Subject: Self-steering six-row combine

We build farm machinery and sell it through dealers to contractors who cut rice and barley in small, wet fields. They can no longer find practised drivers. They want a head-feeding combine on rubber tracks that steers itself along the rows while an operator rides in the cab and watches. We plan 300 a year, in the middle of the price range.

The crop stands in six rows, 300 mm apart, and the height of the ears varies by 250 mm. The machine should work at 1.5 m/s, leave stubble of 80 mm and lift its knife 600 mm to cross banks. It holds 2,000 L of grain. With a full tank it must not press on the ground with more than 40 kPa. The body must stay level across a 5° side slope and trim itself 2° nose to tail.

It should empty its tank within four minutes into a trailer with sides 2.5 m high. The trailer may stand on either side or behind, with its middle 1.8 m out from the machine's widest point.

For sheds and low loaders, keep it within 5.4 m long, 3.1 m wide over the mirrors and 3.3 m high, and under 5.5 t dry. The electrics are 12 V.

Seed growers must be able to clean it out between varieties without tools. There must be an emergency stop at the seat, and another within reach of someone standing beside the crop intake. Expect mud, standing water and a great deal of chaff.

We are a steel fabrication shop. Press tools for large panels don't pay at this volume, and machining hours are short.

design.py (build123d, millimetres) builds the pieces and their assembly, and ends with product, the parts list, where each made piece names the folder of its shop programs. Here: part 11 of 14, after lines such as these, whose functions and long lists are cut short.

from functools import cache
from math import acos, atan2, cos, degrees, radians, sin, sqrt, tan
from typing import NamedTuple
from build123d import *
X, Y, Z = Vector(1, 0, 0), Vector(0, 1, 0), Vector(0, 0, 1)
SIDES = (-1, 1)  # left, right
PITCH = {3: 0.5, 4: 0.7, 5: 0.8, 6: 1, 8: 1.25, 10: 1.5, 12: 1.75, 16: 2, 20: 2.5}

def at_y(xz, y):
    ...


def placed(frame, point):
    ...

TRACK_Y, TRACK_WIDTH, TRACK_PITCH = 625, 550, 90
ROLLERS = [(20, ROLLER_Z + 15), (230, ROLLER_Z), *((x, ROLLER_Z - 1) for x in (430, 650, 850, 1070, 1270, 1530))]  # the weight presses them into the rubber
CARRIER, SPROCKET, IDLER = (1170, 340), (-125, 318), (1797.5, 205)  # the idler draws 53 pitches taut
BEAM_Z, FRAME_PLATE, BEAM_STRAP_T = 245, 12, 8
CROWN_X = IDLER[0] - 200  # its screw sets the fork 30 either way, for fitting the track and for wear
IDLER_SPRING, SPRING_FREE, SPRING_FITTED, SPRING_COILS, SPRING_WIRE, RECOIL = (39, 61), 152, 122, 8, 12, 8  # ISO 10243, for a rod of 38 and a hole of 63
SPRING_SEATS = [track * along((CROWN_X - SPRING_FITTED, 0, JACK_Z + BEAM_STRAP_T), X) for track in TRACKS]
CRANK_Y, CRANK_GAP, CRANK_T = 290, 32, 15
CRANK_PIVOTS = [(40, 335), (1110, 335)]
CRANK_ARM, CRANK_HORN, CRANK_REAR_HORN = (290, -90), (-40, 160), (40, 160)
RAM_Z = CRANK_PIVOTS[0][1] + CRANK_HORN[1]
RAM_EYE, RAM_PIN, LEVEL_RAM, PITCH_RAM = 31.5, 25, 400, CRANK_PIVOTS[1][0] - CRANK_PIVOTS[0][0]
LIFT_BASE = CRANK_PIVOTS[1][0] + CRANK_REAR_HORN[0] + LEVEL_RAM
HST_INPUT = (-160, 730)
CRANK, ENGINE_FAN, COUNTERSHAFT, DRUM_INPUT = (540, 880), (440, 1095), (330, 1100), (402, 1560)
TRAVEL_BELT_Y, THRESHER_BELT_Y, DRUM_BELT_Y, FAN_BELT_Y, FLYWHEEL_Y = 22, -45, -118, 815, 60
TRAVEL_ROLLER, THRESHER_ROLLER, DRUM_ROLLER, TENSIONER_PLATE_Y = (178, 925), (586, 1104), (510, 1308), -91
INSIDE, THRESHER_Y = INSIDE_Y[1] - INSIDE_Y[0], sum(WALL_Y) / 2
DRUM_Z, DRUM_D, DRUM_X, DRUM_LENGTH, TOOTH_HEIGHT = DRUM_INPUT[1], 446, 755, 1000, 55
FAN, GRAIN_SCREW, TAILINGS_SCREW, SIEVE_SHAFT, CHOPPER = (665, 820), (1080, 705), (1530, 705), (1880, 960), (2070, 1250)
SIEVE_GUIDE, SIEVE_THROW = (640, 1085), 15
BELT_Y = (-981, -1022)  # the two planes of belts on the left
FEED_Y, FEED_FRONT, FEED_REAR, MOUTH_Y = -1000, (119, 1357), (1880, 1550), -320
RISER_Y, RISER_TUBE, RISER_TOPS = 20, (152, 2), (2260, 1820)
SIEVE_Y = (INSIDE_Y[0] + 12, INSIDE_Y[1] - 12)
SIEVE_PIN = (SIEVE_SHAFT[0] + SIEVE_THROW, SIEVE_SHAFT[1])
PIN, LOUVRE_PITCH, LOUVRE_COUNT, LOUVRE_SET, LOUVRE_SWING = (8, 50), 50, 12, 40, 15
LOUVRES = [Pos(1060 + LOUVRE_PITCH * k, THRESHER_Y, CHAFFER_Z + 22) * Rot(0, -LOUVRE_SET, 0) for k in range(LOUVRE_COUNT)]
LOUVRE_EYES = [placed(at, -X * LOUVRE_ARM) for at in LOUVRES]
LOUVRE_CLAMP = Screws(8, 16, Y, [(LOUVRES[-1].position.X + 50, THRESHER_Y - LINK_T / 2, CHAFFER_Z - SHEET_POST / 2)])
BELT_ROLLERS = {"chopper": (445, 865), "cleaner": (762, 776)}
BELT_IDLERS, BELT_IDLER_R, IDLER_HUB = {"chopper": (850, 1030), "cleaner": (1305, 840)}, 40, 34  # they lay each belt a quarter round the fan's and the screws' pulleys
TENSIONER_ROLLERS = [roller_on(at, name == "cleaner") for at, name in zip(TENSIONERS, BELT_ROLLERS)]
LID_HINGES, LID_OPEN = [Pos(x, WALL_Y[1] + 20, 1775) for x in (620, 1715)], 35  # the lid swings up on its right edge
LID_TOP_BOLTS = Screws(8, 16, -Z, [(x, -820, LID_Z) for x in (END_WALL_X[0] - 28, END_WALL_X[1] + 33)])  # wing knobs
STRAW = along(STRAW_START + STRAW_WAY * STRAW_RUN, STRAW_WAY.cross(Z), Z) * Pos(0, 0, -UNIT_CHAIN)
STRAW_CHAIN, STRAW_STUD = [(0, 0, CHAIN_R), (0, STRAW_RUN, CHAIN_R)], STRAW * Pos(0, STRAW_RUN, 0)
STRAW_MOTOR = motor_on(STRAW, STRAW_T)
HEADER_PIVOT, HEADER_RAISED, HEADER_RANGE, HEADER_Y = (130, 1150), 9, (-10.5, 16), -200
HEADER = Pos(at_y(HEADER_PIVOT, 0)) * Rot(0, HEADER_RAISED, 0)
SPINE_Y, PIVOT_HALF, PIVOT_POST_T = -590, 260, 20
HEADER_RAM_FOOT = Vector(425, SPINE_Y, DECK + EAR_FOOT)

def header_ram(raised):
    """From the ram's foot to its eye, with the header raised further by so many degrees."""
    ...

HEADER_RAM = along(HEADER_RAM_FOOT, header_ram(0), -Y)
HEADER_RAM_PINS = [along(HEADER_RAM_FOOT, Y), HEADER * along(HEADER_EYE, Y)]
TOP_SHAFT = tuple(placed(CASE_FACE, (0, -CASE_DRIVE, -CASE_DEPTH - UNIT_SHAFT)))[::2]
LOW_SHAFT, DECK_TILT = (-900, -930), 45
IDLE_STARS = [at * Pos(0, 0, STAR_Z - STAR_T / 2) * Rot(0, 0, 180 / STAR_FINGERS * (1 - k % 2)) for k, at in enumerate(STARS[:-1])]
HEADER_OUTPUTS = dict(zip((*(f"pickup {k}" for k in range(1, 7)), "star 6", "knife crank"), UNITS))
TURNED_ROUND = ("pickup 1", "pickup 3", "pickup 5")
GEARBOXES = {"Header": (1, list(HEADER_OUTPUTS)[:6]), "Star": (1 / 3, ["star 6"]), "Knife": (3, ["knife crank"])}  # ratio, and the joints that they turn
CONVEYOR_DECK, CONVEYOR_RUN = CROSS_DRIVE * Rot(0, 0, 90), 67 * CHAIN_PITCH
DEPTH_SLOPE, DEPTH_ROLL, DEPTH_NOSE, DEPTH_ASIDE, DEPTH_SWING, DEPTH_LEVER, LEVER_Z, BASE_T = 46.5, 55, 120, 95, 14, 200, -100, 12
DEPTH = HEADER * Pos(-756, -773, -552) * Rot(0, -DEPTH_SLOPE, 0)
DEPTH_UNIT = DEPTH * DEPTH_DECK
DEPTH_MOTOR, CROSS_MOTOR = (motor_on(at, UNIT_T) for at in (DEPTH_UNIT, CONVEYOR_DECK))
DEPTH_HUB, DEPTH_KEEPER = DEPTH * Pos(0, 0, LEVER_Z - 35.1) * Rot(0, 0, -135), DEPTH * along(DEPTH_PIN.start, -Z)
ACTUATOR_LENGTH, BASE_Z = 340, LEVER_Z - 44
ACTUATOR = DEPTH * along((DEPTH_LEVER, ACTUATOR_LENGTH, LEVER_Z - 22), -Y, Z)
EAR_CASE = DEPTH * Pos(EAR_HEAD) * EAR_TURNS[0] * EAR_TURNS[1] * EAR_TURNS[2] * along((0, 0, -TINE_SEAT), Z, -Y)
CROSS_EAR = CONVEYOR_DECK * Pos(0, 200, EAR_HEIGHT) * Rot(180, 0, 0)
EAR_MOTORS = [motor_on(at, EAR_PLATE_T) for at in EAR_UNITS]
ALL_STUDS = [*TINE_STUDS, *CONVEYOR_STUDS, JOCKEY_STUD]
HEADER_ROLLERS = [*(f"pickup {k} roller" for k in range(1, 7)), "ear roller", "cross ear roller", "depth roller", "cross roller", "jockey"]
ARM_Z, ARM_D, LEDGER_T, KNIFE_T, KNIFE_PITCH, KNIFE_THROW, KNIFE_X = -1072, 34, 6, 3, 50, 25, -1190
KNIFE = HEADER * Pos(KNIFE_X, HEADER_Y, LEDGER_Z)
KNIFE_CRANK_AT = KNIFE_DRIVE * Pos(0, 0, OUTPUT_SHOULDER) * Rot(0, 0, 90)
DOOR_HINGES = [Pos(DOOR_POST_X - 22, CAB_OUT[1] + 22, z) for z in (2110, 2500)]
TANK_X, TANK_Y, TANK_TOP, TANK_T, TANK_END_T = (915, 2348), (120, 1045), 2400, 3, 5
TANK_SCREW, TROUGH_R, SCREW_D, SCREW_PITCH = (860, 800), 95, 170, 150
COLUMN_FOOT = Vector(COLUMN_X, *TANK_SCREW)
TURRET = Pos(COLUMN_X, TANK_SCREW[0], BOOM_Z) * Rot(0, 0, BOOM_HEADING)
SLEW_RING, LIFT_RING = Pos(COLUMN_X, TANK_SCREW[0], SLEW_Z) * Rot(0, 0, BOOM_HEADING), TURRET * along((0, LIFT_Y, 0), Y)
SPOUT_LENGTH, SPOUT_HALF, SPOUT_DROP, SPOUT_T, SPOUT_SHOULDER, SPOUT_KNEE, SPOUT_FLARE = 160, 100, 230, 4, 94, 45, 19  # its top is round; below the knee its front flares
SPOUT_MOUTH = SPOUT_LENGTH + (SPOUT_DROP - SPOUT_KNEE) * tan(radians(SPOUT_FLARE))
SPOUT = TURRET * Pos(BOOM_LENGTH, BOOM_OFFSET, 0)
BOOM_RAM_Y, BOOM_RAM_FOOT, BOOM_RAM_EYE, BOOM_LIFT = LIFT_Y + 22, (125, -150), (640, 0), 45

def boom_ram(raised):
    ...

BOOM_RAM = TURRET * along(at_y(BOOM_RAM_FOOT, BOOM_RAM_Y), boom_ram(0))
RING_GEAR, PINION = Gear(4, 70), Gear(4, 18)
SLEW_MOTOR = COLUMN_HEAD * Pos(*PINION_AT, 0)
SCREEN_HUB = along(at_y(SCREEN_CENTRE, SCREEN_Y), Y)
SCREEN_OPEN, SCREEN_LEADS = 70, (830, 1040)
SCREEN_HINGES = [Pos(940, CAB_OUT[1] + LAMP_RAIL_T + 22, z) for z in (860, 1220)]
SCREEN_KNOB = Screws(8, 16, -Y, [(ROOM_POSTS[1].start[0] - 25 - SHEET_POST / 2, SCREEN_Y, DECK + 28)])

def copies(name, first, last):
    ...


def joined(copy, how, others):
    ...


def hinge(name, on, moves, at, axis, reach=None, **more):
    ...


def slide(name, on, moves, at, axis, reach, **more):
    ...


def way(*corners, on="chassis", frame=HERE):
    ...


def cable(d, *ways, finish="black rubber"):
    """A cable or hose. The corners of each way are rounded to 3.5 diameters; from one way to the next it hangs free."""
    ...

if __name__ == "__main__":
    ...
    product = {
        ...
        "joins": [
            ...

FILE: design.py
            *joined("Boom flighting-31", "weld", ["Boom core-1"]),
            *joined("Boom flighting-32", "weld", ["Boom core-1"]),
            *joined("Boom flighting-33", "weld", ["Boom core-1"]),
            *joined("Boom flighting-34", "weld", ["Boom core-1"]),
            *joined("Boom flighting-35", "weld", ["Boom core-1"]),
            *joined("Boom flighting-36", "weld", ["Boom core-1"]),
            *joined("Boom flighting-37", "weld", ["Boom core-1"]),
            *joined("Boom flighting-38", "weld", ["Boom core-1"]),
            *joined("Boom flighting-39", "weld", ["Boom core-1"]),
            *joined("Riser gearbox socket-10", "press", ["Long stub-14"]),
            *joined("Flange bearing ring-12", "press", ["Long stub-15"]),
            *joined("Flange bearing ring-13", "press", ["Long stub-8"]),
            *joined("Weld nut M8-44", "weld", ["Lid-1"]),
            *joined("Weld nut M8-45", "weld", ["Lid-1"]),
            *joined("Side post-11", "weld", ["Shield-1"]),
            *joined("Side post-12", "weld", ["Shield-1"]),
            *joined("Side post-13", "weld", ["Shield-1"]),
            *joined("Side post-14", "weld", ["Shield-1"]),
            *joined("Side post-15", "weld", ["Shield-1"]),
            *joined("Side post-16", "weld", ["Shield-1"]),
            *joined("Side post-17", "weld", ["Shield-1"]),
            *joined("Side post-18", "weld", ["Shield-1"]),
            *joined("Case post-25", "weld", ["Shield-1"]),
            *joined("Case post-26", "weld", ["Shield-1"]),
            *joined("Case post-27", "weld", ["Shield-1"]),
            *joined("Case post-28", "weld", ["Shield-1"]),
            *joined("Case post-29", "weld", ["Shield-1"]),
            *joined("Case post-30", "weld", ["Shield-1"]),
            *joined("Case post-31", "weld", ["Shield-1"]),
            *joined("Case post-32", "weld", ["Shield-1"]),
            *joined("Case post-33", "weld", ["Shield-1"]),
            *joined("Case post-34", "weld", ["Shield-1"]),
            *joined("Lead seal-6", "press", ["Cab ceiling-1"]),
            *joined("Lead seal-7", "press", ["Cab ceiling-1"]),
            *joined("Lead seal-8", "press", ["Equipment tray-1"]),
            *joined("Level sender-1", "press", ["Fluid tank-1"]),
            *joined("Tank fitting-1", "press", ["Fluid tank-1"]),
            *joined("Tank fitting-2", "press", ["Fluid tank-1"]),
            *joined("Tank fitting-3", "press", ["Fluid tank-1"]),
            *joined("Level sender-2", "press", ["Fluid tank-2"]),
            *joined("Tank fitting-4", "press", ["Fluid tank-2"]),
            *joined("Tank fitting-5", "press", ["Fluid tank-2"]),
            *joined("Tank fitting-6", "press", ["Fluid tank-2"]),
            *joined("Filler cap-1", "press", ["Cab step-2"]),
            *joined("Filler cap-2", "press", ["Cab step-2"]),
            *joined("Rivet nut M12-1", "crimp", ["Engine bearer-1"]),
            *joined("Rivet nut M12-2", "crimp", ["Engine bearer-1"]),
            *joined("Rivet nut M12-5", "crimp", ["Engine bearer-1"]),
            *joined("Rivet nut M12-6", "crimp", ["Engine bearer-1"]),
            *joined("Rivet nut M12-3", "crimp", ["Engine bearer-2"]),
            *joined("Rivet nut M12-4", "crimp", ["Engine bearer-2"]),
            *joined("Rivet nut M12-7", "crimp", ["Engine bearer-2"]),
            *joined("Rivet nut M12-8", "crimp", ["Engine bearer-2"]),
            *joined("Rivet nut M12-9", "crimp", ["Right rail-1"]),
            *joined("Rivet nut M12-10", "crimp", ["Right rail-1"]),
            *joined("Rivet nut M8-59", "crimp", ["Right rail-1"]),
            *joined("Rivet nut M8-60", "crimp", ["Right rail-1"]),
            *joined("Rivet nut M8-61", "crimp", ["Right rail-1"]),
            *joined("Rivet nut M8-62", "crimp", ["Right rail-1"]),
            *joined("Rivet nut M8-63", "crimp", ["Right rail-1"]),
            *joined("Rivet nut M8-1", "crimp", ["Room rail-1"]),
            *joined("Rivet nut M8-3", "crimp", ["Room rail-1"]),
            *joined("Rivet nut M8-2", "crimp", ["Room rail-2"]),
            *joined("Rivet nut M8-4", "crimp", ["Room rail-2"]),
            *joined("Rivet nut M8-5", "crimp", ["Engine room lid-1"]),
            *joined("Rivet nut M8-6", "crimp", ["Engine room lid-1"]),
            *joined("Rivet nut M8-7", "crimp", ["Engine room lid-1"]),
            *joined("Rivet nut M8-8", "crimp", ["Engine room lid-1"]),
            *joined("Rivet nut M12-11", "crimp", ["Cross member-3"]),
            *joined("Rivet nut M12-12", "crimp", ["Cross member-3"]),
            *joined("Rivet nut M12-19", "crimp", ["Cross member-3"]),
            *joined("Rivet nut M12-20", "crimp", ["Cross member-3"]),
            *joined("Rivet nut M12-13", "crimp", ["Cross member-4"]),
            *joined("Rivet nut M12-14", "crimp", ["Cross member-4"]),
            *joined("Rivet nut M8-9", "crimp", ["Pressure rail-1"]),
            *joined("Rivet nut M8-10", "crimp", ["Pressure rail-1"]),
            *joined("Rivet nut M8-41", "crimp", ["Outer divider-1"]),
            *joined("Rivet nut M8-42", "crimp", ["Outer divider-1"]),
            *joined("Rivet nut M8-43", "crimp", ["Inner divider-3"]),
            *joined("Rivet nut M8-44", "crimp", ["Inner divider-3"]),
            *joined("Rivet nut M8-45", "crimp", ["Inner divider-1"]),
            *joined("Rivet nut M8-46", "crimp", ["Inner divider-1"]),
            *joined("Rivet nut M8-47", "crimp", ["Inner divider-4"]),
            *joined("Rivet nut M8-48", "crimp", ["Inner divider-4"]),
            *joined("Rivet nut M8-49", "crimp", ["Inner divider-2"]),
            *joined("Rivet nut M8-50", "crimp", ["Inner divider-2"]),
            *joined("Rivet nut M8-51", "crimp", ["Inner divider-5"]),
            *joined("Rivet nut M8-52", "crimp", ["Inner divider-5"]),
            *joined("Rivet nut M8-53", "crimp", ["Outer divider-2"]),
            *joined("Rivet nut M8-54", "crimp", ["Outer divider-2"]),
            *joined("Rivet nut M12-15", "crimp", ["Cab beam-2"]),
            *joined("Rivet nut M12-16", "crimp", ["Cab beam-2"]),
            *joined("Rivet nut M12-17", "crimp", ["Seat rail-1"]),
            *joined("Rivet nut M12-18", "crimp", ["Seat rail-2"]),
            *joined("Rivet nut M8-55", "crimp", ["Door post-2"]),
            *joined("Rivet nut M8-56", "crimp", ["Door post-2"]),
            *joined("Rivet nut M8-57", "crimp", ["Door post-2"]),
            *joined("Rivet nut M8-58", "crimp", ["Door post-2"]),
            *joined("Rivet nut M12-21", "crimp", ["Tail member-1"]),
            *joined("Rivet nut M12-22", "crimp", ["Tail member-1"]),
            *joined("Exhaust filter-1", "clamp", ["Engine-1"]),
            *joined("Sieve bearing outer ring-1", "press", ["Sieve strap-1"]),
            *joined("Sieve bearing outer ring-2", "press", ["Sieve strap-2"]),
            *joined("Sieve bearing inner ring-1", "press", ["Eccentric-1"]),
            *joined("Sieve bearing inner ring-2", "press", ["Eccentric-2"]),
            *joined("Drum tooth-1", "weld", ["Tooth bar-1"]),
            *joined("Drum tooth-2", "weld", ["Tooth bar-1"]),
            *joined("Drum tooth-3", "weld", ["Tooth bar-1"]),
            *joined("Drum tooth-4", "weld", ["Tooth bar-1"]),
            *joined("Drum tooth-5", "weld", ["Tooth bar-1"]),
            *joined("Drum tooth-6", "weld", ["Tooth bar-1"]),
            *joined("Drum tooth-7", "weld", ["Tooth bar-2"]),
            *joined("Drum tooth-8", "weld", ["Tooth bar-2"]),
            *joined("Drum tooth-9", "weld", ["Tooth bar-2"]),
            *joined("Drum tooth-10", "weld", ["Tooth bar-2"]),
            *joined("Drum tooth-11", "weld", ["Tooth bar-2"]),
            *joined("Drum tooth-12", "weld", ["Tooth bar-2"]),
            *joined("Drum tooth-13", "weld", ["Tooth bar-3"]),
            *joined("Drum tooth-14", "weld", ["Tooth bar-3"]),
            *joined("Drum tooth-15", "weld", ["Tooth bar-3"]),
            *joined("Drum tooth-16", "weld", ["Tooth bar-3"]),
            *joined("Drum tooth-17", "weld", ["Tooth bar-3"]),
            *joined("Drum tooth-18", "weld", ["Tooth bar-3"]),
            *joined("Drum tooth-19", "weld", ["Tooth bar-4"]),
            *joined("Drum tooth-20", "weld", ["Tooth bar-4"]),

            *joined("Drum tooth-21", "weld", ["Tooth bar-4"]),
            *joined("Drum tooth-22", "weld", ["Tooth bar-4"]),
            *joined("Drum tooth-23", "weld", ["Tooth bar-4"]),
            *joined("Drum tooth-24", "weld", ["Tooth bar-4"]),
            *joined("Drum tooth-25", "weld", ["Tooth bar-5"]),
            *joined("Drum tooth-26", "weld", ["Tooth bar-5"]),
            *joined("Drum tooth-27", "weld", ["Tooth bar-5"]),
            *joined("Drum tooth-28", "weld", ["Tooth bar-5"]),
            *joined("Drum tooth-29", "weld", ["Tooth bar-5"]),
            *joined("Drum tooth-30", "weld", ["Tooth bar-5"]),
            *joined("Drum tooth-31", "weld", ["Tooth bar-6"]),
            *joined("Drum tooth-32", "weld", ["Tooth bar-6"]),
            *joined("Drum tooth-33", "weld", ["Tooth bar-6"]),
            *joined("Drum tooth-34", "weld", ["Tooth bar-6"]),
            *joined("Drum tooth-35", "weld", ["Tooth bar-6"]),
            *joined("Drum tooth-36", "weld", ["Tooth bar-6"]),
            *joined("Chain guide-1", "weld", [*copies("Side post", 1, 2)]),
            *joined("Chain guide-2", "weld", [*copies("Side post", 2, 3)]),
            *joined("Chain guide-3", "weld", [*copies("Side post", 3, 4)]),
            *joined("Chain guide-4", "weld", [*copies("Side post", 4, 5)]),
            *joined("Chain guide-5", "weld", [*copies("Side post", 5, 6)]),
            *joined("Rail keel-1", "weld", ["Pressure rail-1"]),
            *joined("Straw plate-1", "weld", ["Straw stay-1"]),
            *joined("Chain guide-6", "weld", ["Straw plate-1"]),
            *joined("Conveyor deck-1", "weld", ["Roof rail-1", *copies("Fork shank", 5, 6)]),
            *joined("Roof rail-1", "weld", [*copies("Deck stay", 1, 2)]),
            *joined("Rail stay-1", "weld", ["Guide rail-1"]),
            *joined("Idler post-4", "weld", ["Rail stay-1"]),
            *joined("Chain sprocket-2", "press", ["Header gearbox output-1"]),
            *joined("Chain sprocket-3", "press", ["Header gearbox output-2"]),
            *joined("Chain sprocket-4", "press", ["Header gearbox output-3"]),
            *joined("Chain sprocket-5", "press", ["Header gearbox output-4"]),
            *joined("Chain sprocket-6", "press", ["Header gearbox output-5"]),
            *joined("Chain sprocket-7", "press", ["Header gearbox output-6"]),
            *joined("Chain guide-7", "weld", ["Conveyor deck-1"]),
            *joined("Chain guide-8", "weld", ["Conveyor deck-1"]),
            *joined("Chain guide-9", "weld", ["Conveyor deck-1"]),
            *joined("Depth base-1", "weld", ["Depth post-1"]),
            *joined("Crank hub-5", "weld", ["Depth base-1"]),
            *joined("Ram stud-1", "weld", ["Depth base-1"]),
            *joined("Crank bush-5", "press", ["Crank hub-5"]),
            *joined("Roof rail-2", "weld", ["Conveyor deck-2", "Ear stay-1", "Depth neck-1"]),
            *joined("Chain guide-10", "weld", ["Conveyor deck-2"]),
            *joined("Chain guide-11", "weld", ["Conveyor deck-2"]),
            *joined("Chain guide-12", "weld", ["Conveyor deck-2"]),
            *joined("Depth lever-1", "weld", ["Depth pin-1"]),
            *joined("Pinch hoop-1", "weld", ["Depth lever-1"]),
            *joined("Ram stud-2", "weld", ["Depth lever-1"]),
            *joined("Door stile-1", "weld", ["Pinch hoop-1", *copies("Flat lug", 10, 11)]),
            *joined("Short stub-2", "press", ["Work motor shaft-4"]),
            *joined("Chain sprocket-11", "press", ["Short stub-2"]),
            *joined("Short stub-3", "press", ["Work motor shaft-5"]),
            *joined("Short stub-4", "press", ["Work motor shaft-6"]),
            *joined("Chain sprocket-12", "press", ["Short stub-3"]),
            *joined("Chain sprocket-13", "press", ["Short stub-4"]),
            *joined("Chopper spacer-10", "weld", ["Long stub-13"]),
            *joined("Chopper spacer-11", "weld", ["Long stub-13"]),
            *joined("Boom flighting-12", "weld", [*copies("Chopper spacer", 10, 11)]),
            *joined("Flange bearing ring-14", "press", ["Long stub-5"]),
            *joined("Screen baffle-1", "weld", [*copies("Side post", 7, 10)]),
            *joined("Weld nut M6-1", "weld", ["Screen baffle-1"]),
            *joined("Weld nut M6-2", "weld", ["Screen baffle-1"]),
            *joined("Screen arm-1", "glue", ["Screen door-1"]),
            *joined("Box gasket-1", "glue", ["Equipment tray-1"]),
            *joined("Lead seal-9", "press", ["Board cover-1"]),
            *joined("Lead seal-10", "press", ["Board cover-1"]),
            *joined("Rivet nut M8-11", "crimp", ["Drum shell-1"]),
            *joined("Rivet nut M8-12", "crimp", ["Drum shell-1"]),
            *joined("Rivet nut M8-13", "crimp", ["Drum shell-1"]),
            *joined("Rivet nut M8-14", "crimp", ["Drum shell-1"]),
            *joined("Rivet nut M8-15", "crimp", ["Drum shell-1"]),
            *joined("Rivet nut M8-16", "crimp", ["Drum shell-1"]),
            *joined("Rivet nut M8-17", "crimp", ["Drum shell-1"]),
            *joined("Rivet nut M8-18", "crimp", ["Drum shell-1"]),
            *joined("Rivet nut M8-19", "crimp", ["Drum shell-1"]),
            *joined("Rivet nut M8-20", "crimp", ["Drum shell-1"]),
            *joined("Rivet nut M8-21", "crimp", ["Drum shell-1"]),
            *joined("Rivet nut M8-22", "crimp", ["Drum shell-1"]),
            *joined("Rivet nut M8-23", "crimp", ["Drum shell-1"]),
            *joined("Rivet nut M8-24", "crimp", ["Drum shell-1"]),
            *joined("Rivet nut M8-25", "crimp", ["Drum shell-1"]),
            *joined("Rivet nut M8-26", "crimp", ["Drum shell-1"]),
            *joined("Rivet nut M8-27", "crimp", ["Drum shell-1"]),
            *joined("Rivet nut M8-28", "crimp", ["Drum shell-1"]),
            *joined("Rivet nut M8-29", "crimp", ["Drum shell-1"]),
            *joined("Rivet nut M8-30", "crimp", ["Drum shell-1"]),
            *joined("Rivet nut M8-31", "crimp", ["Drum shell-1"]),
            *joined("Rivet nut M8-32", "crimp", ["Drum shell-1"]),
            *joined("Rivet nut M8-33", "crimp", ["Drum shell-1"]),
            *joined("Rivet nut M8-34", "crimp", ["Drum shell-1"]),
            *joined("Rivet nut M8-35", "crimp", ["Drum shell-1"]),
            *joined("Rivet nut M8-36", "crimp", ["Drum shell-1"]),
            *joined("Rivet nut M8-37", "crimp", ["Drum shell-1"]),
            *joined("Rivet nut M8-38", "crimp", ["Drum shell-1"]),
            *joined("Rivet nut M8-39", "crimp", ["Drum shell-1"]),
            *joined("Rivet nut M8-40", "crimp", ["Drum shell-1"]),
            *joined("Weld nut M8-39", "weld", ["Return hood-1"]),
            *joined("Weld nut M8-40", "weld", ["Return hood-1"]),
            *joined("Weld nut M8-41", "weld", ["Spout lid-1"]),
            *joined("Weld nut M8-42", "weld", ["Spout lid-1"]),
            *joined("Weld nut M10-13", "weld", ["Spout lid-1"]),
            *joined("Work motor shaft-7", "press", ["Short stub-5"]),
            *joined("Chain sprocket-8", "press", ["Short stub-5"]),
            *joined("Work motor shaft-8", "press", ["Short stub-6"]),
            *joined("Chain sprocket-14", "press", ["Short stub-6"]),
            *joined("Push nut-78", "press", ["Cross ear chain-1"]),
            *joined("Push nut-79", "press", ["Cross ear chain-1"]),
            *joined("Push nut-80", "press", ["Cross ear chain-1"]),
            *joined("Push nut-81", "press", ["Cross ear chain-1"]),
            *joined("Push nut-82", "press", ["Cross ear chain-1"]),
            *joined("Push nut-83", "press", ["Cross ear chain-1"]),
            *joined("Push nut-84", "press", ["Cross ear chain-1"]),
            *joined("Push nut-85", "press", ["Cross ear chain-1"]),
            *joined("Push nut-86", "press", ["Cross ear chain-1"]),
            *joined("Push nut-87", "press", ["Cross ear chain-1"]),
            *joined("Push nut-88", "press", ["Cross ear chain-1"]),
            *joined("Push nut-89", "press", ["Cross ear chain-1"]),
            *joined("Push nut-90", "press", ["Cross ear chain-1"]),
            *joined("Push nut-91", "press", ["Cross ear chain-1"]),
            *joined("Push nut-92", "press", ["Cross ear chain-1"]),
            *joined("Top beam-1", "weld", ["Screen post-2"]),
            *joined("Ear plate-1", "weld", ["Ear stay-1"]),
            *joined("Fork shank-5", "weld", ["Cross ear plate-1"]),
            *joined("Fork shank-6", "weld", ["Cross ear plate-1"]),
            *joined("Tine guide-8", "weld", ["Cross ear plate-1"]),
            *joined("Tine guide-9", "weld", ["Cross ear plate-1"]),
            *joined("Depth pin-1", "weld", ["Depth neck-1"]),
            *joined("Cross rod-1", "weld", ["Pinch shoe-1"]),
            *joined("Cross rod-2", "weld", ["Pinch shoe-2"]),
            *joined("Depth rod-1", "weld", [*copies("Pinch shoe", 3, 4)]),
            *joined("Straw rod-1", "weld", ["Pinch shoe-5"]),
            *joined("Toe beam-1", "weld", ["Butt guide-1"]),
            *joined("Left wall-1", "weld", ["Tension lug-3", "Shedder-1", "Screen post-1"]),
            *joined("Feed post-1", "weld", ["Feed slide-1"]),
            *joined("Drum hub-1", "weld", ["Drum cone-1"]),
            *joined("Drum shell-1", "weld", ["Drum cone-1"]),
            *joined("Right wall-1", "weld", [*copies("Tie bar", 5, 8), "Hatch plate-2", "Shedder-2"]),
            *joined("Weld nut M8-56", "weld", ["Screw trough-1"]),
            *joined("Weld nut M8-57", "weld", ["Screw trough-1"]),
            *joined("Weld nut M8-58", "weld", ["Screw trough-1"]),
            *joined("Weld nut M8-59", "weld", ["Screw trough-1"]),
            *joined("Weld nut M8-60", "weld", ["Screw trough-2"]),
            *joined("Weld nut M8-61", "weld", ["Screw trough-2"]),
            *joined("Weld nut M8-62", "weld", ["Screw trough-2"]),
            *joined("Weld nut M8-63", "weld", ["Screw trough-2"]),
            *joined("Tine guide-11", "weld", ["Chaffer-1"]),
            *joined("Tine guide-12", "weld", ["Chaffer-1"]),
            *joined("Tine guide-13", "weld", ["Chaffer-1"]),
            *joined("Tine guide-10", "weld", ["Grain screen-1"]),
            *joined("Lid-1", "weld", ["Lid baffle-1", "Lid handle-1"]),
            *joined("Weld nut M6-25", "weld", ["Lid baffle-1"]),
            *joined("Weld nut M6-26", "weld", ["Lid baffle-1"]),
            *joined("Weld nut M6-27", "weld", ["Lid baffle-1"]),
            *joined("Weld nut M6-28", "weld", ["Lid baffle-1"]),
            *joined("Weld nut M6-29", "weld", ["Lid baffle-1"]),
            *joined("Weld nut M6-30", "weld", ["Lid baffle-1"]),
            *joined("Weld nut M6-31", "weld", ["Lid baffle-1"]),
            *joined("Long hub-1", "press", [*copies("Dust seal 90", 1, 2)]),
            *joined("Long hub-2", "press", [*copies("Dust seal 90", 3, 4)]),
            *joined("Long hub-3", "press", [*copies("Dust seal 90", 5, 6)]),
            *joined("Long hub-4", "press", [*copies("Dust seal 90", 7, 8)]),
            *joined("Crank hub-1", "press", [*copies("Dust seal 50", 1, 2)]),
            *joined("Crank hub-2", "press", [*copies("Dust seal 50", 3, 4)]),
            *joined("Crank hub-3", "press", [*copies("Dust seal 50", 5, 6)]),
            *joined("Crank hub-4", "press", [*copies("Dust seal 50", 7, 8)]),
            *joined("Crank hub-5", "press", [*copies("Dust seal 50", 9, 10)]),
            *joined("Main rail-2", "weld", ["Flat lug-12", "Flat lug-14"]),
            *joined("Intake stack-1", "weld", ["Stack stay-1"]),
            *joined("Door stile-2", "weld", ["Door frame-1"]),
            *joined("Door stile-3", "weld", ["Door frame-1", "Door stile-2"]),
            *joined("Door stile-4", "weld", ["Door frame-1", "Door stile-3"]),
            *joined("Lower door hoop-1", "weld", ["Door frame-1", *copies("Door stile", 2, 3)]),
            *joined("Rivet nut M8-64", "crimp", ["Door frame-1", "Door stile-2"]),
            *joined("Rivet nut M8-65", "crimp", ["Door frame-1", "Door stile-2"]),
            *joined("Rivet nut M8-66", "crimp", ["Door frame-1", "Door stile-2"]),
            *joined("Rivet nut M8-67", "crimp", ["Door frame-1", "Door stile-2"]),
            *joined("Side post-21", "weld", ["Flat lug-16"]),
            *joined("Shield post-27", "weld", ["Flat lug-17"]),
            *joined("Front hopper-1", "press", ["Tube plug-9"]),
            *joined("Rear hopper-1", "press", ["Tube plug-10"]),
            *joined("Flat lug-9", "weld", ["Screen post-1"]),
            *joined("Flat lug-7", "weld", [*copies("Chopper spacer", 13, 14)]),
            *joined("Flat lug-8", "weld", [*copies("Chopper spacer", 13, 14)]),
            *joined("Rivet nut M8-68", "crimp", ["Divider arm-1"]),
            *joined("Rivet nut M8-69", "crimp", ["Divider arm-2"]),
            *joined("Rivet nut M8-70", "crimp", ["Divider arm-3"]),
            *joined("Rivet nut M8-71", "crimp", ["Divider arm-5"]),
            *joined("Rivet nut M8-72", "crimp", ["Divider arm-6"]),
            *joined("Rivet nut M8-73", "crimp", ["Divider arm-7"]),
            *joined("Flat lug-18", "weld", ["Divider arm-2"]),
            *joined("Flat lug-19", "weld", ["Divider arm-6"]),
            *joined("Cab beam-8", "weld", [*copies("Low pillar", 3, 4), *copies("Case post", 17, 20)]),
            *joined("Lid handle-2", "weld", ["Low pillar-4"]),
            *joined("Rear hopper-1", "weld", ["Tank left-1"]),
            *joined("Spout-1", "weld", [*copies("Weld nut M6", 9, 12), "Weld nut M8-43"]),
            *joined("Lamp rail-5", "weld", ["Room post-4"]),
            *joined("Lamp rail-6", "weld", ["Room post-4"]),
            *joined("Weld nut M8-66", "weld", ["Lamp rail-5"]),
            *joined("Weld nut M8-67", "weld", ["Lamp rail-5"]),
            *joined("Weld nut M8-68", "weld", ["Lamp rail-6"]),
            *joined("Weld nut M8-69", "weld", ["Lamp rail-6"]),
            *joined("Door hinge leaf-3", "weld", ["Screen baffle-1"]),
            *joined("Door hinge leaf-4", "weld", ["Screen baffle-1"]),
            *joined("Case post-35", "weld", ["Room post-2"]),
            *joined("Fan scroll-1", "weld", ["Front wall-1", "Right wall-1"]),
            *joined("Weld nut M8-70", "weld", ["Concave-1"]),
            *joined("Weld nut M8-71", "weld", ["Concave-1"]),
            *joined("Weld nut M8-76", "weld", ["Concave-1"]),
            *joined("Weld nut M8-77", "weld", ["Concave-1"]),
            *joined("Weld nut M8-72", "weld", ["Concave-2"]),
            *joined("Weld nut M8-73", "weld", ["Concave-2"]),
            *joined("Weld nut M8-78", "weld", ["Concave-2"]),
            *joined("Weld nut M8-79", "weld", ["Concave-2"]),
            *joined("Weld nut M8-74", "weld", ["Concave-3"]),
            *joined("Weld nut M8-75", "weld", ["Concave-3"]),
            *joined("Weld nut M8-80", "weld", ["Concave-3"]),
            *joined("Weld nut M8-81", "weld", ["Concave-3"]),
            *joined("Case post-36", "weld", ["Chaffer-1"]),
            *joined("Pin-4", "weld", ["Louvre-1"]),
            *joined("Pin-5", "weld", ["Louvre-1"]),
            *joined("Pin-6", "weld", ["Louvre-1"]),
            *joined("Pin-7", "weld", ["Louvre-2"]),
            *joined("Pin-8", "weld", ["Louvre-2"]),
            *joined("Pin-9", "weld", ["Louvre-2"]),
            *joined("Pin-10", "weld", ["Louvre-3"]),
            *joined("Pin-11", "weld", ["Louvre-3"]),
            *joined("Pin-12", "weld", ["Louvre-3"]),
            *joined("Pin-13", "weld", ["Louvre-4"]),
            *joined("Pin-14", "weld", ["Louvre-4"]),
            *joined("Pin-15", "weld", ["Louvre-4"]),
            *joined("Pin-16", "weld", ["Louvre-5"]),
            *joined("Pin-17", "weld", ["Louvre-5"]),
            *joined("Pin-18", "weld", ["Louvre-5"]),
            *joined("Pin-19", "weld", ["Louvre-6"]),
            *joined("Pin-20", "weld", ["Louvre-6"]),
            *joined("Pin-21", "weld", ["Louvre-6"]),
            *joined("Pin-22", "weld", ["Louvre-7"]),
            *joined("Pin-23", "weld", ["Louvre-7"]),
            *joined("Pin-24", "weld", ["Louvre-7"]),
            *joined("Pin-25", "weld", ["Louvre-8"]),
            *joined("Pin-26", "weld", ["Louvre-8"]),
            *joined("Pin-27", "weld", ["Louvre-8"]),
            *joined("Pin-28", "weld", ["Louvre-9"]),
            *joined("Pin-29", "weld", ["Louvre-9"]),
            *joined("Pin-30", "weld", ["Louvre-9"]),
            *joined("Pin-31", "weld", ["Louvre-10"]),
            *joined("Pin-32", "weld", ["Louvre-10"]),
            *joined("Pin-33", "weld", ["Louvre-10"]),
            *joined("Pin-34", "weld", ["Louvre-11"]),
            *joined("Pin-35", "weld", ["Louvre-11"]),
            *joined("Pin-36", "weld", ["Louvre-11"]),
            *joined("Pin-37", "weld", ["Louvre-12"]),
            *joined("Pin-38", "weld", ["Louvre-12"]),
            *joined("Pin-39", "weld", ["Louvre-12"]),
            *joined("Flange bearing ring-15", "press", ["Countershaft-1"]),
            *joined("Weld nut M8-82", "weld", ["Bearing plate-1"]),
            *joined("Weld nut M8-83", "weld", ["Bearing plate-1"]),
            *joined("Idler post-7", "weld", ["Room post-1"]),
            *joined("Idler post-8", "weld", ["Room post-1"]),
            *joined("Idler post-9", "weld", ["Room rail-1"]),
            *joined("Idler post-10", "weld", ["Idler post-7"]),
            *joined("Idler post-11", "weld", ["Idler post-8"]),
            *joined("Idler post-12", "weld", ["Idler post-9"]),
            *joined("Tension lug-1", "weld", ["Beam strap-2"]),
            *joined("Tension lug-2", "weld", ["Beam strap-4"]),
            *joined("Flat lug-20", "weld", ["Room post-5", "Main rail-2"]),
        ],
        "joints": [
            *[joint for s, name in zip(SIDES, ("left", "right")) for joint in (
                hinge(f"{name} track", "chassis", f"{name} sprocket", at_y(SPROCKET, s * TRACK_Y), -Y),
                hinge(f"{name} rear crank", "chassis", f"{name} rear crank", at_y(CRANK_PIVOTS[1], s * CRANK_Y), Y),
                hinge(f"{name} front crank", "chassis", f"{name} front crank", at_y(CRANK_PIVOTS[0], s * CRANK_Y), Y),
                hinge(f"{name} track frame", f"{name} front crank", f"{name} track frame", at_y(Vector(CRANK_PIVOTS[0]) + Vector(CRANK_ARM), s * CRANK_Y), Y),
                hinge(f"{name} lift barrel", "chassis", f"{name} lift barrel", (LIFT_BASE, s * CRANK_Y, RAM_Z), Y),
                slide(f"{name} lift", f"{name} lift barrel", f"{name} lift rod", (LIFT_BASE - 240, s * CRANK_Y, RAM_Z), X, [-20, 48]),
                hinge(f"{name} pitch barrel", f"{name} rear crank", f"{name} pitch barrel", (CRANK_PIVOTS[1][0] + CRANK_HORN[0], s * CRANK_Y, RAM_Z), Y),
                slide(f"{name} pitch", f"{name} pitch barrel", f"{name} pitch rod", (CRANK_PIVOTS[1][0] - 280, s * CRANK_Y, RAM_Z), X, [-30, 30], after={f"{name} lift": 14}),
                slide(f"{name} recoil", f"{name} track frame", f"{name} fork", (CROWN_X - 150, s * TRACK_Y, BEAM_Z), X, [-RECOIL, 0]),
                hinge(f"{name} idler", f"{name} fork", f"{name} idler", at_y(IDLER, s * TRACK_Y), -Y),
                *[hinge(f"{name} roller {k}", f"{name} track frame", f"{name} roller {k}", at_y(c, s * TRACK_Y), -Y) for k, c in enumerate((*ROLLERS, CARRIER), 1)])],
            hinge("engine", "chassis", "crankshaft", at_y(CRANK, 400), -Y),
            hinge("engine fan", "chassis", "engine fan", at_y(ENGINE_FAN, 770), -Y),
            hinge("screen knob", "chassis", "screen knob", SCREEN_KNOB.seats[0], Y, [0, 4700], type="screw", pitch=PITCH[8], comes_out=True),
            hinge("screen door", "chassis", "screen door", SCREEN_HINGES[0].position, -Z, [0, SCREEN_OPEN], holds_by=["Door hinge-3", "Door hinge leaf-3"], after={"screen knob": 4700}),
            hinge("air screen", "screen door", "air screen", SCREEN_HUB.position, Y),
            hinge("pump", "chassis", "pump", at_y(HST_INPUT, -50), -Y),
            hinge("travel belt roller", "chassis", "travel belt roller", at_y(TRAVEL_ROLLER, TRAVEL_BELT_Y), Y),
            hinge("thresher belt roller", "chassis", "thresher belt roller", at_y(THRESHER_ROLLER, THRESHER_BELT_Y), Y),
            *[hinge(name, "chassis", name, at_y(centre, THRESHER_Y), -Y) for name, centre in (("countershaft", COUNTERSHAFT), ("fan", FAN), ("grain screw", GRAIN_SCREW), ("tailings screw", TAILINGS_SCREW), ("sieve shaft", SIEVE_SHAFT), ("chopper", CHOPPER), ("drum input", DRUM_INPUT))],
            hinge("drum", "chassis", "drum", (DRUM_X, THRESHER_Y, DRUM_Z), X),
            hinge("grain lift", "chassis", "grain lift", at_y(GRAIN_SCREW, RISER_Y), -Z),
            hinge("tailings lift", "chassis", "tailings lift", at_y(TAILINGS_SCREW, RISER_Y), -Z),
            hinge("sieve", "sieve shaft", "sieve", at_y(SIEVE_PIN, THRESHER_Y), -Y),
            hinge("louvre clamp", "sieve", "louvre clamp", LOUVRE_CLAMP.seats[0], -Y, [0, 4700], type="screw", pitch=PITCH[8], comes_out=True),
            hinge("louvres", "sieve", "louvre 1", LOUVRES[0].position, -Y, [-LOUVRE_SWING, LOUVRE_SWING], holds_by=["Bolt M8x16-57", "Louvre link-1"], after={"louvre clamp": 360}),
            *[hinge(f"louvre {k}", "sieve", f"louvre {k}", at.position, -Y) for k, at in enumerate(LOUVRES[1:], 2)],
            hinge("louvre link", "louvre 1", "louvre link", LOUVRE_EYES[0], Y),
            hinge("feed chain", "chassis", "feed chain", at_y(FEED_REAR, FEED_Y), Y),
            *[hinge(f"{name} belt roller", "chassis", f"{name} belt roller", at.position, Y) for name, at in zip(BELT_ROLLERS, TENSIONER_ROLLERS)],
            hinge("drum belt roller", "chassis", "drum belt roller", at_y(DRUM_ROLLER, DRUM_BELT_Y), Y),
            *[hinge(f"{name} belt idler", "chassis", f"{name} belt idler", at_y(centre, y), Y) for (name, centre), y in zip(BELT_IDLERS.items(), BELT_Y)],
            hinge("feed roller", "chassis", "feed roller", at_y(FEED_FRONT, FEED_Y), Y),
            hinge("straw chain", "chassis", "straw chain", STRAW.position, Plane(STRAW).z_dir),
            hinge("straw roller", "chassis", "straw roller", STRAW_STUD.position, Plane(STRAW).z_dir),
            hinge("header", "chassis", "header", at_y(HEADER_PIVOT, SPINE_Y), Y),
            hinge("header barrel", "chassis", "header barrel", HEADER_RAM_FOOT, Y),
            slide("header lift", "header barrel", "header rod", placed(HEADER_RAM, (0, 0, 360)), header_ram(0).normalized(), [round(header_ram(a).length - header_ram(0).length) for a in HEADER_RANGE]),
            hinge("header drive", "header", "low shaft", placed(HEADER, at_y(LOW_SHAFT, HEADER_Y)), Y),
            hinge("top shaft", "header", "top shaft", placed(HEADER, at_y(TOP_SHAFT, HEADER_Y)), Y),
            *[hinge(name, "depth arm" if name in ("depth roller", "ear roller") else "header", name, at.position, Plane(at).z_dir) for name, at in (*HEADER_OUTPUTS.items(), *zip(HEADER_ROLLERS, ALL_STUDS))],
            *[hinge(f"star {k}", "header", f"star {k}", at.position, Plane(at).z_dir) for k, at in enumerate(IDLE_STARS, 1)],
            hinge("depth arm", "header", "depth arm", DEPTH_HUB.position, Plane(DEPTH).z_dir),
            hinge("depth barrel", "header", "depth barrel", ACTUATOR.position, Plane(DEPTH).z_dir),
            slide("threshing depth", "depth barrel", "depth rod", placed(ACTUATOR, (0, 0, 160)), Y, [0, round(DEPTH_LEVER * sin(radians(DEPTH_SWING)))]),
            hinge("depth chain", "depth arm", "depth chain", DEPTH_UNIT.position, -Plane(DEPTH_UNIT).z_dir),
            hinge("cross chain", "header", "cross chain", CONVEYOR_DECK.position, Plane(CONVEYOR_DECK).z_dir),
            hinge("ear chain", "depth arm", "ear chain", EAR_CASE.position, Plane(EAR_CASE).z_dir),
            hinge("cross ear chain", "header", "cross ear chain", CROSS_EAR.position, -Plane(CROSS_EAR).z_dir),
            slide("knife", "header", "knife", placed(KNIFE, (73, 0, 0)), Y, [-KNIFE_THROW, KNIFE_THROW]),
            hinge("door", "chassis", "door", DOOR_HINGES[0].position, -Z, [0, 90], holds_by=["Door hinge-1", "Door hinge leaf-1"]),
            *[hinge(f"lid knob {k}", "chassis", f"lid knob {k}", seat, Z, [0, 4700], type="screw", pitch=PITCH[8], comes_out=True) for k, seat in enumerate(LID_TOP_BOLTS.seats, 1)],
            hinge("lid", "chassis", "lid", LID_HINGES[0].position, -X, [0, LID_OPEN], holds_by=["Lid hinge-1", "Lid hinge leaf-1"], after={"lid knob 1": 4700, "lid knob 2": 4700}),
            hinge("unloading", "chassis", "tank screw", (TANK_X[0], *TANK_SCREW), X),
            hinge("column screw", "chassis", "column screw", COLUMN_FOOT, Z),
            hinge("slew", "chassis", "turret", SLEW_RING.position, Z, [0, 270], after={"boom lift": 55}),
            hinge("slew pinion", "chassis", "slew pinion", SLEW_MOTOR.position, Z),
            hinge("link", "turret", "link", LIFT_RING.position, Plane(LIFT_RING).z_dir),
            hinge("boom", "turret", "boom", LIFT_RING.position, -Plane(LIFT_RING).z_dir),
            hinge("boom screw", "boom", "boom screw", SPOUT.position, Plane(SPOUT).x_dir),
            hinge("boom barrel", "turret", "boom barrel", BOOM_RAM.position, Plane(LIFT_RING).z_dir),
            slide("boom lift", "boom barrel", "boom rod", placed(BOOM_RAM, (0, 0, 280)), Plane(BOOM_RAM).z_dir, [0, round(boom_ram(BOOM_LIFT).length - boom_ram(0).length)]),
        ],
        "loops": [
            *[loop for s, name in zip(SIDES, ("left", "right")) for loop in (
                {"between": [f"{name} lift rod", f"{name} rear crank"], "at": (LIFT_BASE - LEVEL_RAM, s * CRANK_Y, RAM_Z), "axis": Y},
                {"between": [f"{name} pitch rod", f"{name} front crank"], "at": (CRANK_PIVOTS[0][0] + CRANK_HORN[0], s * CRANK_Y, RAM_Z), "axis": Y},
                {"between": [f"{name} rear crank", f"{name} track frame"], "type": "slot", "at": (CRANK_PIVOTS[1][0] + CRANK_ARM[0], s * CRANK_Y, BEAM_Z), "axis": Y, "along": at_y(CRANK_ARM, 0).normalized()})],
            {"between": ["sieve", "chassis"], "type": "slot", "at": at_y(SIEVE_GUIDE, SIEVE_Y[0] + 1.5), "axis": Y, "along": Vector(50, 0, 17.5).normalized()},
            *[{"between": ["louvre link", f"louvre {k}"], "at": eye, "axis": Y} for k, eye in enumerate(LOUVRE_EYES[1:], 2)],
            {"between": ["header rod", "header"], "at": HEADER_RAM_PINS[1].position, "axis": Y},
            {"between": ["depth rod", "depth arm"], "at": placed(ACTUATOR, (0, 0, ACTUATOR_LENGTH)), "axis": Plane(DEPTH).z_dir},
            {"between": ["knife", "knife crank"], "type": "slot", "at": placed(KNIFE_CRANK_AT, (KNIFE_THROW, 0, 33.5)), "axis": Plane(KNIFE).z_dir, "along": Plane(KNIFE).x_dir},
            {"between": ["boom rod", "boom"], "at": placed(TURRET, at_y(BOOM_RAM_EYE, BOOM_RAM_Y)), "axis": Plane(LIFT_RING).z_dir},
        ],
        "couples": [
            *[{"follows": f"{name} idler", "drive": f"{name} track", "between": [f"Idler-{k}", f"Sprocket-{k}"], "belt": f"Rubber track-{k}"} for k, name in ((1, "left"), (2, "right"))],
            *[{"follows": f"{name} roller {n}", "drive": f"{name} idler", "between": [f"Road wheel-{18 * k + 2 * n}", f"Idler-{k + 1}"], "belt": f"Rubber track-{k + 1}"} for k, name in enumerate(("left", "right")) for n in range(1, 10)],
            {"follows": "engine fan", "drive": "engine", "between": ["Engine fan-1", "Flywheel-1"], "belt": "Fan belt-1"},
            {"follows": "pump", "drive": "engine", "between": ["Pump pulley-1", "Engine pulley-1"], "belt": "Travel belt-1"},
            *[{"follows": f"{belt.lower()} roller", "drive": drive, "between": [f"Belt roller-{k}", wheel], "belt": f"{belt}-1", "crossed": True} for k, (belt, drive, wheel) in enumerate((
                ("Travel belt", "engine", "Engine pulley-1"), ("Thresher belt", "engine", "Engine pulley-1"), ("Drum belt", "countershaft", "Wide pulley-1")), 1)],
            *[{"follows": f"{belt.lower()} {role}", "drive": "countershaft", "between": [f"{piece}-{k}", wheel], "belt": f"{belt}-1", "crossed": True}
              for k, belt, wheel in ((1, "Chopper belt", "Middle pulley-3"), (2, "Cleaner belt", "Small pulley-1")) for role, piece in (("roller", "Tensioner roller"), ("idler", "Belt idler"))],
            {"follows": "countershaft", "drive": "engine", "between": ["Clutch pulley-1", "Engine pulley-1"], "belt": "Thresher belt-1"},
            {"follows": "drum input", "drive": "countershaft", "between": ["Wide pulley-2", "Wide pulley-1"], "belt": "Drum belt-1"},
            {"follows": "drum", "drive": "drum input", "ratio": 1 / 3.1, "between": ["Drum gearbox output-1", "Drum gearbox input-1"], "unit": True},
            {"follows": "fan", "drive": "countershaft", "between": ["Middle pulley-4", "Middle pulley-3"], "belt": "Chopper belt-1"},
            *[{"follows": name, "drive": "countershaft", "between": [wheel, "Small pulley-1"], "belt": "Cleaner belt-1"} for name, wheel in (("grain screw", "Middle pulley-1"), ("tailings screw", "Middle pulley-2"), ("sieve shaft", "Sieve pulley-1"))],
            {"follows": "chopper", "drive": "countershaft", "between": ["Sieve pulley-2", "Middle pulley-3"], "belt": "Chopper belt-1"},
            *[{"follows": f"{name} lift", "drive": f"{name} screw", "ratio": 1, "between": [f"Riser gearbox socket-{k + 2}", f"Riser gearbox socket-{k}"], "unit": True} for k, name in ((1, "grain"), (2, "tailings"))],
            {"follows": "feed roller", "drive": "feed chain", "between": ["Chain roller-1", "Chain sprocket-1"], "belt": "Feed chain-1"},
            {"follows": "top shaft", "drive": "header drive", "between": ["Chain sprocket-10", "Chain sprocket-9"], "belt": "Header chain-1"},
            *[{"follows": name, "drive": "top shaft" if kind == "Header" else "header drive", "ratio": -ratio if name in TURNED_ROUND else ratio, "between": ["Star gearbox output-1" if kind == "Star" else f"Header gearbox output-{min(k, 7)}", f"Header gearbox sleeve-{k}"], "unit": True}
              for kind, (ratio, names) in GEARBOXES.items() for k, name in enumerate(HEADER_OUTPUTS, 1) if name in names],
            *[{"follows": f"star {k}", "drive": f"star {k + 1}", "ratio": -1, "between": [f"Star wheel-{k + 1}", f"Star wheel-{(k + 1) % 6 + 1}"]} for k in range(5, 0, -1)],
            *[{"follows": roller, "drive": drive, "between": [f"Chain roller-{k + 1}", f"Chain sprocket-{k + 1}"], "belt": f"Pickup chain-{k}"} for k, (roller, drive) in enumerate(zip(HEADER_ROLLERS, [*GEARBOXES["Header"][1], "ear chain"]), 1)],
            *[{"follows": roller, "drive": drive, "between": [f"Chain roller-{k}", f"Chain sprocket-{n}"], "belt": belt} for roller, drive, k, n, belt in (
                ("cross ear roller", "cross ear chain", 9, 14, "Cross ear chain-1"), ("depth roller", "depth chain", 10, 12, "Conveyor chain-1"), ("cross roller", "cross chain", 11, 13, "Conveyor chain-2"),
                ("jockey", "header drive", 12, 9, "Header chain-1"), ("straw roller", "straw chain", 13, 11, "Straw chain-1"))],
            {"follows": "slew pinion", "drive": "slew", "ratio": -RING_GEAR.teeth / PINION.teeth, "between": ["Slew pinion-1", "Ring gear-1"]},
            *[{"follows": follows, "drive": drive, "ratio": 1, "between": [f"Riser gearbox socket-{k + 7}", f"Riser gearbox socket-{k + 4}"], "unit": True} for k, drive, follows in ((1, "unloading", "column screw"), (2, "column screw", "link"), (3, "link", "boom screw"))],
        ],
        "stops": [{"joint": f"{name} recoil", "at": at, "between": [f"{a}-{k}", f"{b}-{k}"]} for k, name in ((1, "left"), (2, "right")) for at, a, b in ((-RECOIL, "Flat lug", "Spring guide"), (0, "Idler", "Rubber track"))],
        "springs": [{"copy": f"Idler spring-{k}", "from": [f"{name} track frame", at.position], "to": [f"{name} fork", placed(at, Z * SPRING_FITTED)]} for k, name, at in zip((1, 2), ("left", "right"), SPRING_SEATS)],
        "drives": [
            # The tracks reach their torque in the low range and their speed in the high one. A ram's brake is its check valve, the slew's its worm
            # The levelling rams, 80 on a 40 rod, raise the body by pulling: 52 kN at 14 MPa, and 65 kN at the relief of 17.5
            *[{"joint": f"{name} track", "by": ["Transmission-1", f"Drive axle-{k}"], "rated": 3200, "peak": 4500, "speed": 1000, "brake": True} for k, name in ((1, "left"), (2, "right"))],
            *[{"joint": f"{name} lift", "by": [f"Levelling ram barrel-{k}", f"Lift ram rod-{k}"], "rated": 52000, "peak": 65000, "speed": 20, "brake": True} for k, name in ((1, "left"), (2, "right"))],
            *[{"joint": f"{name} pitch", "by": [f"Levelling ram barrel-{k + 2}", f"Pitch ram rod-{k}"], "rated": 52000, "peak": 65000, "speed": 15, "brake": True} for k, name in ((1, "left"), (2, "right"))],
            {"joint": "engine", "by": ["Engine-1", "Flywheel-1"], "rated": 418, "peak": 500, "speed": 14400, "brake": False},
            {"joint": "air screen", "by": ["Screen motor-1", "Screen motor hub-1"], "rated": 4, "peak": 10, "speed": 180, "brake": False},
            {"joint": "feed chain", "by": ["Work motor-1", "Work motor shaft-1"], "rated": 190, "peak": 240, "speed": 1500, "brake": False},
            # The straw, depth and ear chains' motors lie in series with the feed chain's, so all four run in step and share its 17.5 MPa
            *[{"joint": name, "by": [f"Work motor-{k}", f"Work motor shaft-{k}"], "rated": 25, "peak": 240, "speed": 1500, "brake": False} for k, name in ((4, "straw chain"), (5, "depth chain"))],
            {"joint": "threshing depth", "by": ["Depth actuator-1", "Depth actuator rod-1"], "rated": 2000, "peak": 2500, "speed": 15, "brake": True},
            {"joint": "header lift", "by": ["Header ram barrel-1", "Header ram rod-1"], "rated": 52000, "peak": 67000, "speed": 85, "brake": True},
            {"joint": "header drive", "by": ["Work motor-2", "Work motor shaft-2"], "rated": 190, "peak": 240, "speed": 2700, "brake": False},
            {"joint": "cross chain", "by": ["Work motor-6", "Work motor shaft-6"], "rated": 30, "peak": 240, "speed": 2700, "brake": False},  # in series with the header's motor
            *[{"joint": name, "by": [f"Work motor-{k}", f"Work motor shaft-{k}"], "rated": 10, "peak": 240, "speed": speed, "brake": False} for k, name, speed in ((7, "ear chain", 1500), (8, "cross ear chain", 2700))],  # each in series with its butt chain's motor
            {"joint": "unloading", "by": ["Work motor-3", "Work motor shaft-3"], "rated": 190, "peak": 240, "speed": 3600, "brake": False},
            {"joint": "slew", "by": ["Slew motor-1", "Slew motor shaft-1"], "rated": 720, "peak": 1100, "speed": 12, "brake": True},
            {"joint": "boom lift", "by": ["Boom ram barrel-1", "Boom ram rod-1"], "rated": 27000, "peak": 34000, "speed": 16, "brake": True},
        ],
        "show": [
            {"move": {"header lift": -70, "engine": 720, "header drive": 360}, "seconds": 1},
            {"move": {"left track": 540, "right track": 540, "engine": 2160, "header drive": 1440, "cross chain": 1080, "cross ear chain": 1080, "ear chain": 720, "feed chain": 720, "straw chain": 720, "depth chain": 720, "threshing depth": 30, "air screen": 270}, "seconds": 1.5, "steady": True},
            {"move": {"header lift": 90, "left lift": -18, "right lift": -18, "left pitch": 0, "right pitch": 0, "boom lift": 60}, "seconds": 1},
            {"move": {"slew": 150}, "seconds": 1.5},
            {"move": {"boom lift": 15, "unloading": 1080}, "seconds": 1},
        ],
        "tools": [{"on": "Ledger-1", "at": KNIFE.position, "payload_kg": 30}, {"on": "Spout-1", "at": placed(SPOUT, (SPOUT_MOUTH / 2, 0, -SPOUT_DROP)), "payload_kg": 35}],  # crop in the header, grain in the tube
        "carries": [{"on": ["Tank trough-1"], "newtons": 11500}, {"on": ["Seat-1"], "newtons": 1000}],
        "spec": {"grams": 4800000, "volts": 12},
        # Hoses and looms run clipped along the frame
        # Oil: tank, gear pump (90 L/min, on the travel pump's shaft), valve block (relief 17.5 MPa, filter), cooler, tank. Each levelling ram, the unloader's motor,
        #   the header's three motors in series and the four chain motors in series have a valve section and two hoses; the header ram and the boom ram have one hose each and sink by weight.
        # 12 V battery rail: 100 Ah battery and 130 A alternator; 70 mm2 to the starter (400 A) and to the block, 50 mm2 to the fuse box (200 A).
        # 12 V key rail, from the fuse box: display, joysticks, antennas and sensors 7.5 A; lamps and beacons 20 A; air conditioner 25 A.
        # 12 V stop rail, 140 A, from the stop relay: engine loom 20 A; vehicle controller 25 A; unloader controller 60 A; two boards 7.5 A each; clutch 10 A; air screen 10 A.
        #   Both stop buttons lie in series with the relay's coil: either stops the engine, opens the clutch, centres every valve and lets the spring brake close.
        # 3.3 V: made on each valve driver board for its own logic.
        # Valve solenoids (16, 0.5 A each): the two boards' low-side outputs, each by a twin lead; CAN comes from the fuse box, beside their supply.
        # Travel, steering and brake valves, axle speed pickups, body inclinometer, level senders, levelling rams' stroke sensors, ear sensor: vehicle controller, each by its own lead.
        # Depth actuator (6 A, 12 A peak) and its potentiometer: H bridge and input of the vehicle controller.
        # Slew motor (25 A, 55 A peak, 10 mm2) and its potentiometer: H bridge and input of the unloader controller. Yield sensor with its full switch, boom ram's stroke sensor, spout camera: that controller.
        # Engine sensors, injectors and starter relay: the engine's own controller, by the engine loom. The cooling fan is belt driven.
        # Antennas, joysticks, display, cab stop, right indicator, work lamps, air conditioner: the distribution blocks in the console and the roof.
        # Thresher clutch (6 A), air screen motor (2 A) and chaff blower (4 A), by their relays; headlamps, left indicator, header inclinometer with the two ground feelers on its bus, beacons, feed chain stop: the fuse box. Every lead has its own return core.
        "cables": [
            cable(42, way((1230, 120, 690), (1230, -125, 690), (1230, -125, 990), (960, -125, 990), (690, -125, 920), (520, -125, 735), (370, -140, 735), (190, -370, 730), (-105, -370, 730))),  # oil tank to gear pump
            cable(25, way((-160, -370, 785), (-160, -370, 1020), (-160, -90, 1020), (-420, -90, 1020), (-420, -90, 840), (-420, 270, 840), (-420, 270, 744))),  # gear pump to valve block
            cable(28, way((-420, 510, 744), (-420, 510, 980), (-100, 510, 980), (-100, 810, 980), (-100, 810, 700), (200, 810, 700), (200, 915, 700))),  # valve block to oil cooler
            cable(28, way((700, 915, 700), (700, 800, 700), (720, 790, 900), (790, 560, 880), (790, -100, 870), (1230, -100, 860), (1230, 120, 860))),  # oil cooler to oil tank
            cable(8, way((-130, 900, 704), (-130, 900, 910), (60, 900, 910), (60, 900, 970), (60, -270, 970), (210, -270, 970), (210, -270, 1000)), way((-20, -270, 40), (-170, -270, 40), (-270, -528, -330), (-590, -528, -850), (-570, -420, -950), (-614, -420, -950), on="header", frame=HEADER)),  # header loom to its inclinometer
            cable(20, way((-450, 330, 744), (-450, 330, 920), (-20, 330, 920), (-20, -240, 920), (210, -240, 920), (210, -240, 1000)), way((-20, -240, 40), (-170, -240, 40), (-270, -504, -330), (-600, -504, -800), (-660, 790, -810), (-780, 790, -930), (-860, 790, -930), on="header", frame=HEADER)),  # header motor
            cable(20, way((-390, 330, 744), (-390, 330, 890), (-20, 330, 890), (-20, -210, 890), (-20, -210, 740), (210, -210, 740), (210, -210, 1000)), way((-20, -210, 40), (-170, -210, 40), (-270, -480, -330), (-590, -480, -760), (-660, -330, -760), (-790, -330, -760), (-790, -330, -297), (-920, -480, -297), (-920, -655, -297), on="header", frame=HEADER)),  # back from the cross ear chain motor
            cable(20, way((-860, 830, -910), (-760, 830, -910), (-760, 830, -760), (-760, 620, -760), (-780, 500, -930), (-780, -500, -930), (-880, -620, -880), (-880, -855, -880), on="header", frame=HEADER)),  # header motor to cross chain motor

            cable(20, way((-920, -855, -880), (-920, -520, -880), (-790, -380, -860), (-790, -380, -297), (-880, -500, -297), (-880, -655, -297), on="header", frame=HEADER)),  # on to the cross ear chain motor
            cable(20, way((-390, 390, 744), (-390, 390, 910), (-50, 390, 910), (-50, -470, 910), (200, -470, 910), (200, -470, 1000)), way((-90, -450, -110), (-300, -400, -300), (-480, -400, -300), on="header", frame=HEADER), way((300, 100, 200), (220, -18, 112), (40, -18, 112), on="depth arm", frame=DEPTH_MOTOR)),  # valve to depth chain motor
            cable(20, way((40, -22, 78), (500, -22, 78), (640, 84, 54), (950, 84, 54), on="depth arm", frame=DEPTH_MOTOR), way((-110, 20, 95), (-40, 20, 95), on="depth arm", frame=EAR_MOTORS[0])),  # on to the ear chain motor
            cable(20, way((-40, -20, 95), (-160, -20, 95), (-300, -110, 30), (-440, -110, 30), on="depth arm", frame=EAR_MOTORS[0]), way((-330, -420, -220), (-90, -420, -110), on="header", frame=HEADER), way((200, -440, 1000), (200, -440, 860), (200, -150, 860), (570, -150, 910), (570, -150, 1190), (1900, -150, 1190), (1900, -150, 1665), (1900, -830, 1665), (1900, -830, 1590))),  # on to the feed chain motor
            cable(20, way((1860, -830, 1590), (1860, -830, 1770), (1860, -420, 1770)), way((20, 0, 200), (20, 0, 128), frame=STRAW_MOTOR)),  # on to the straw chain motor
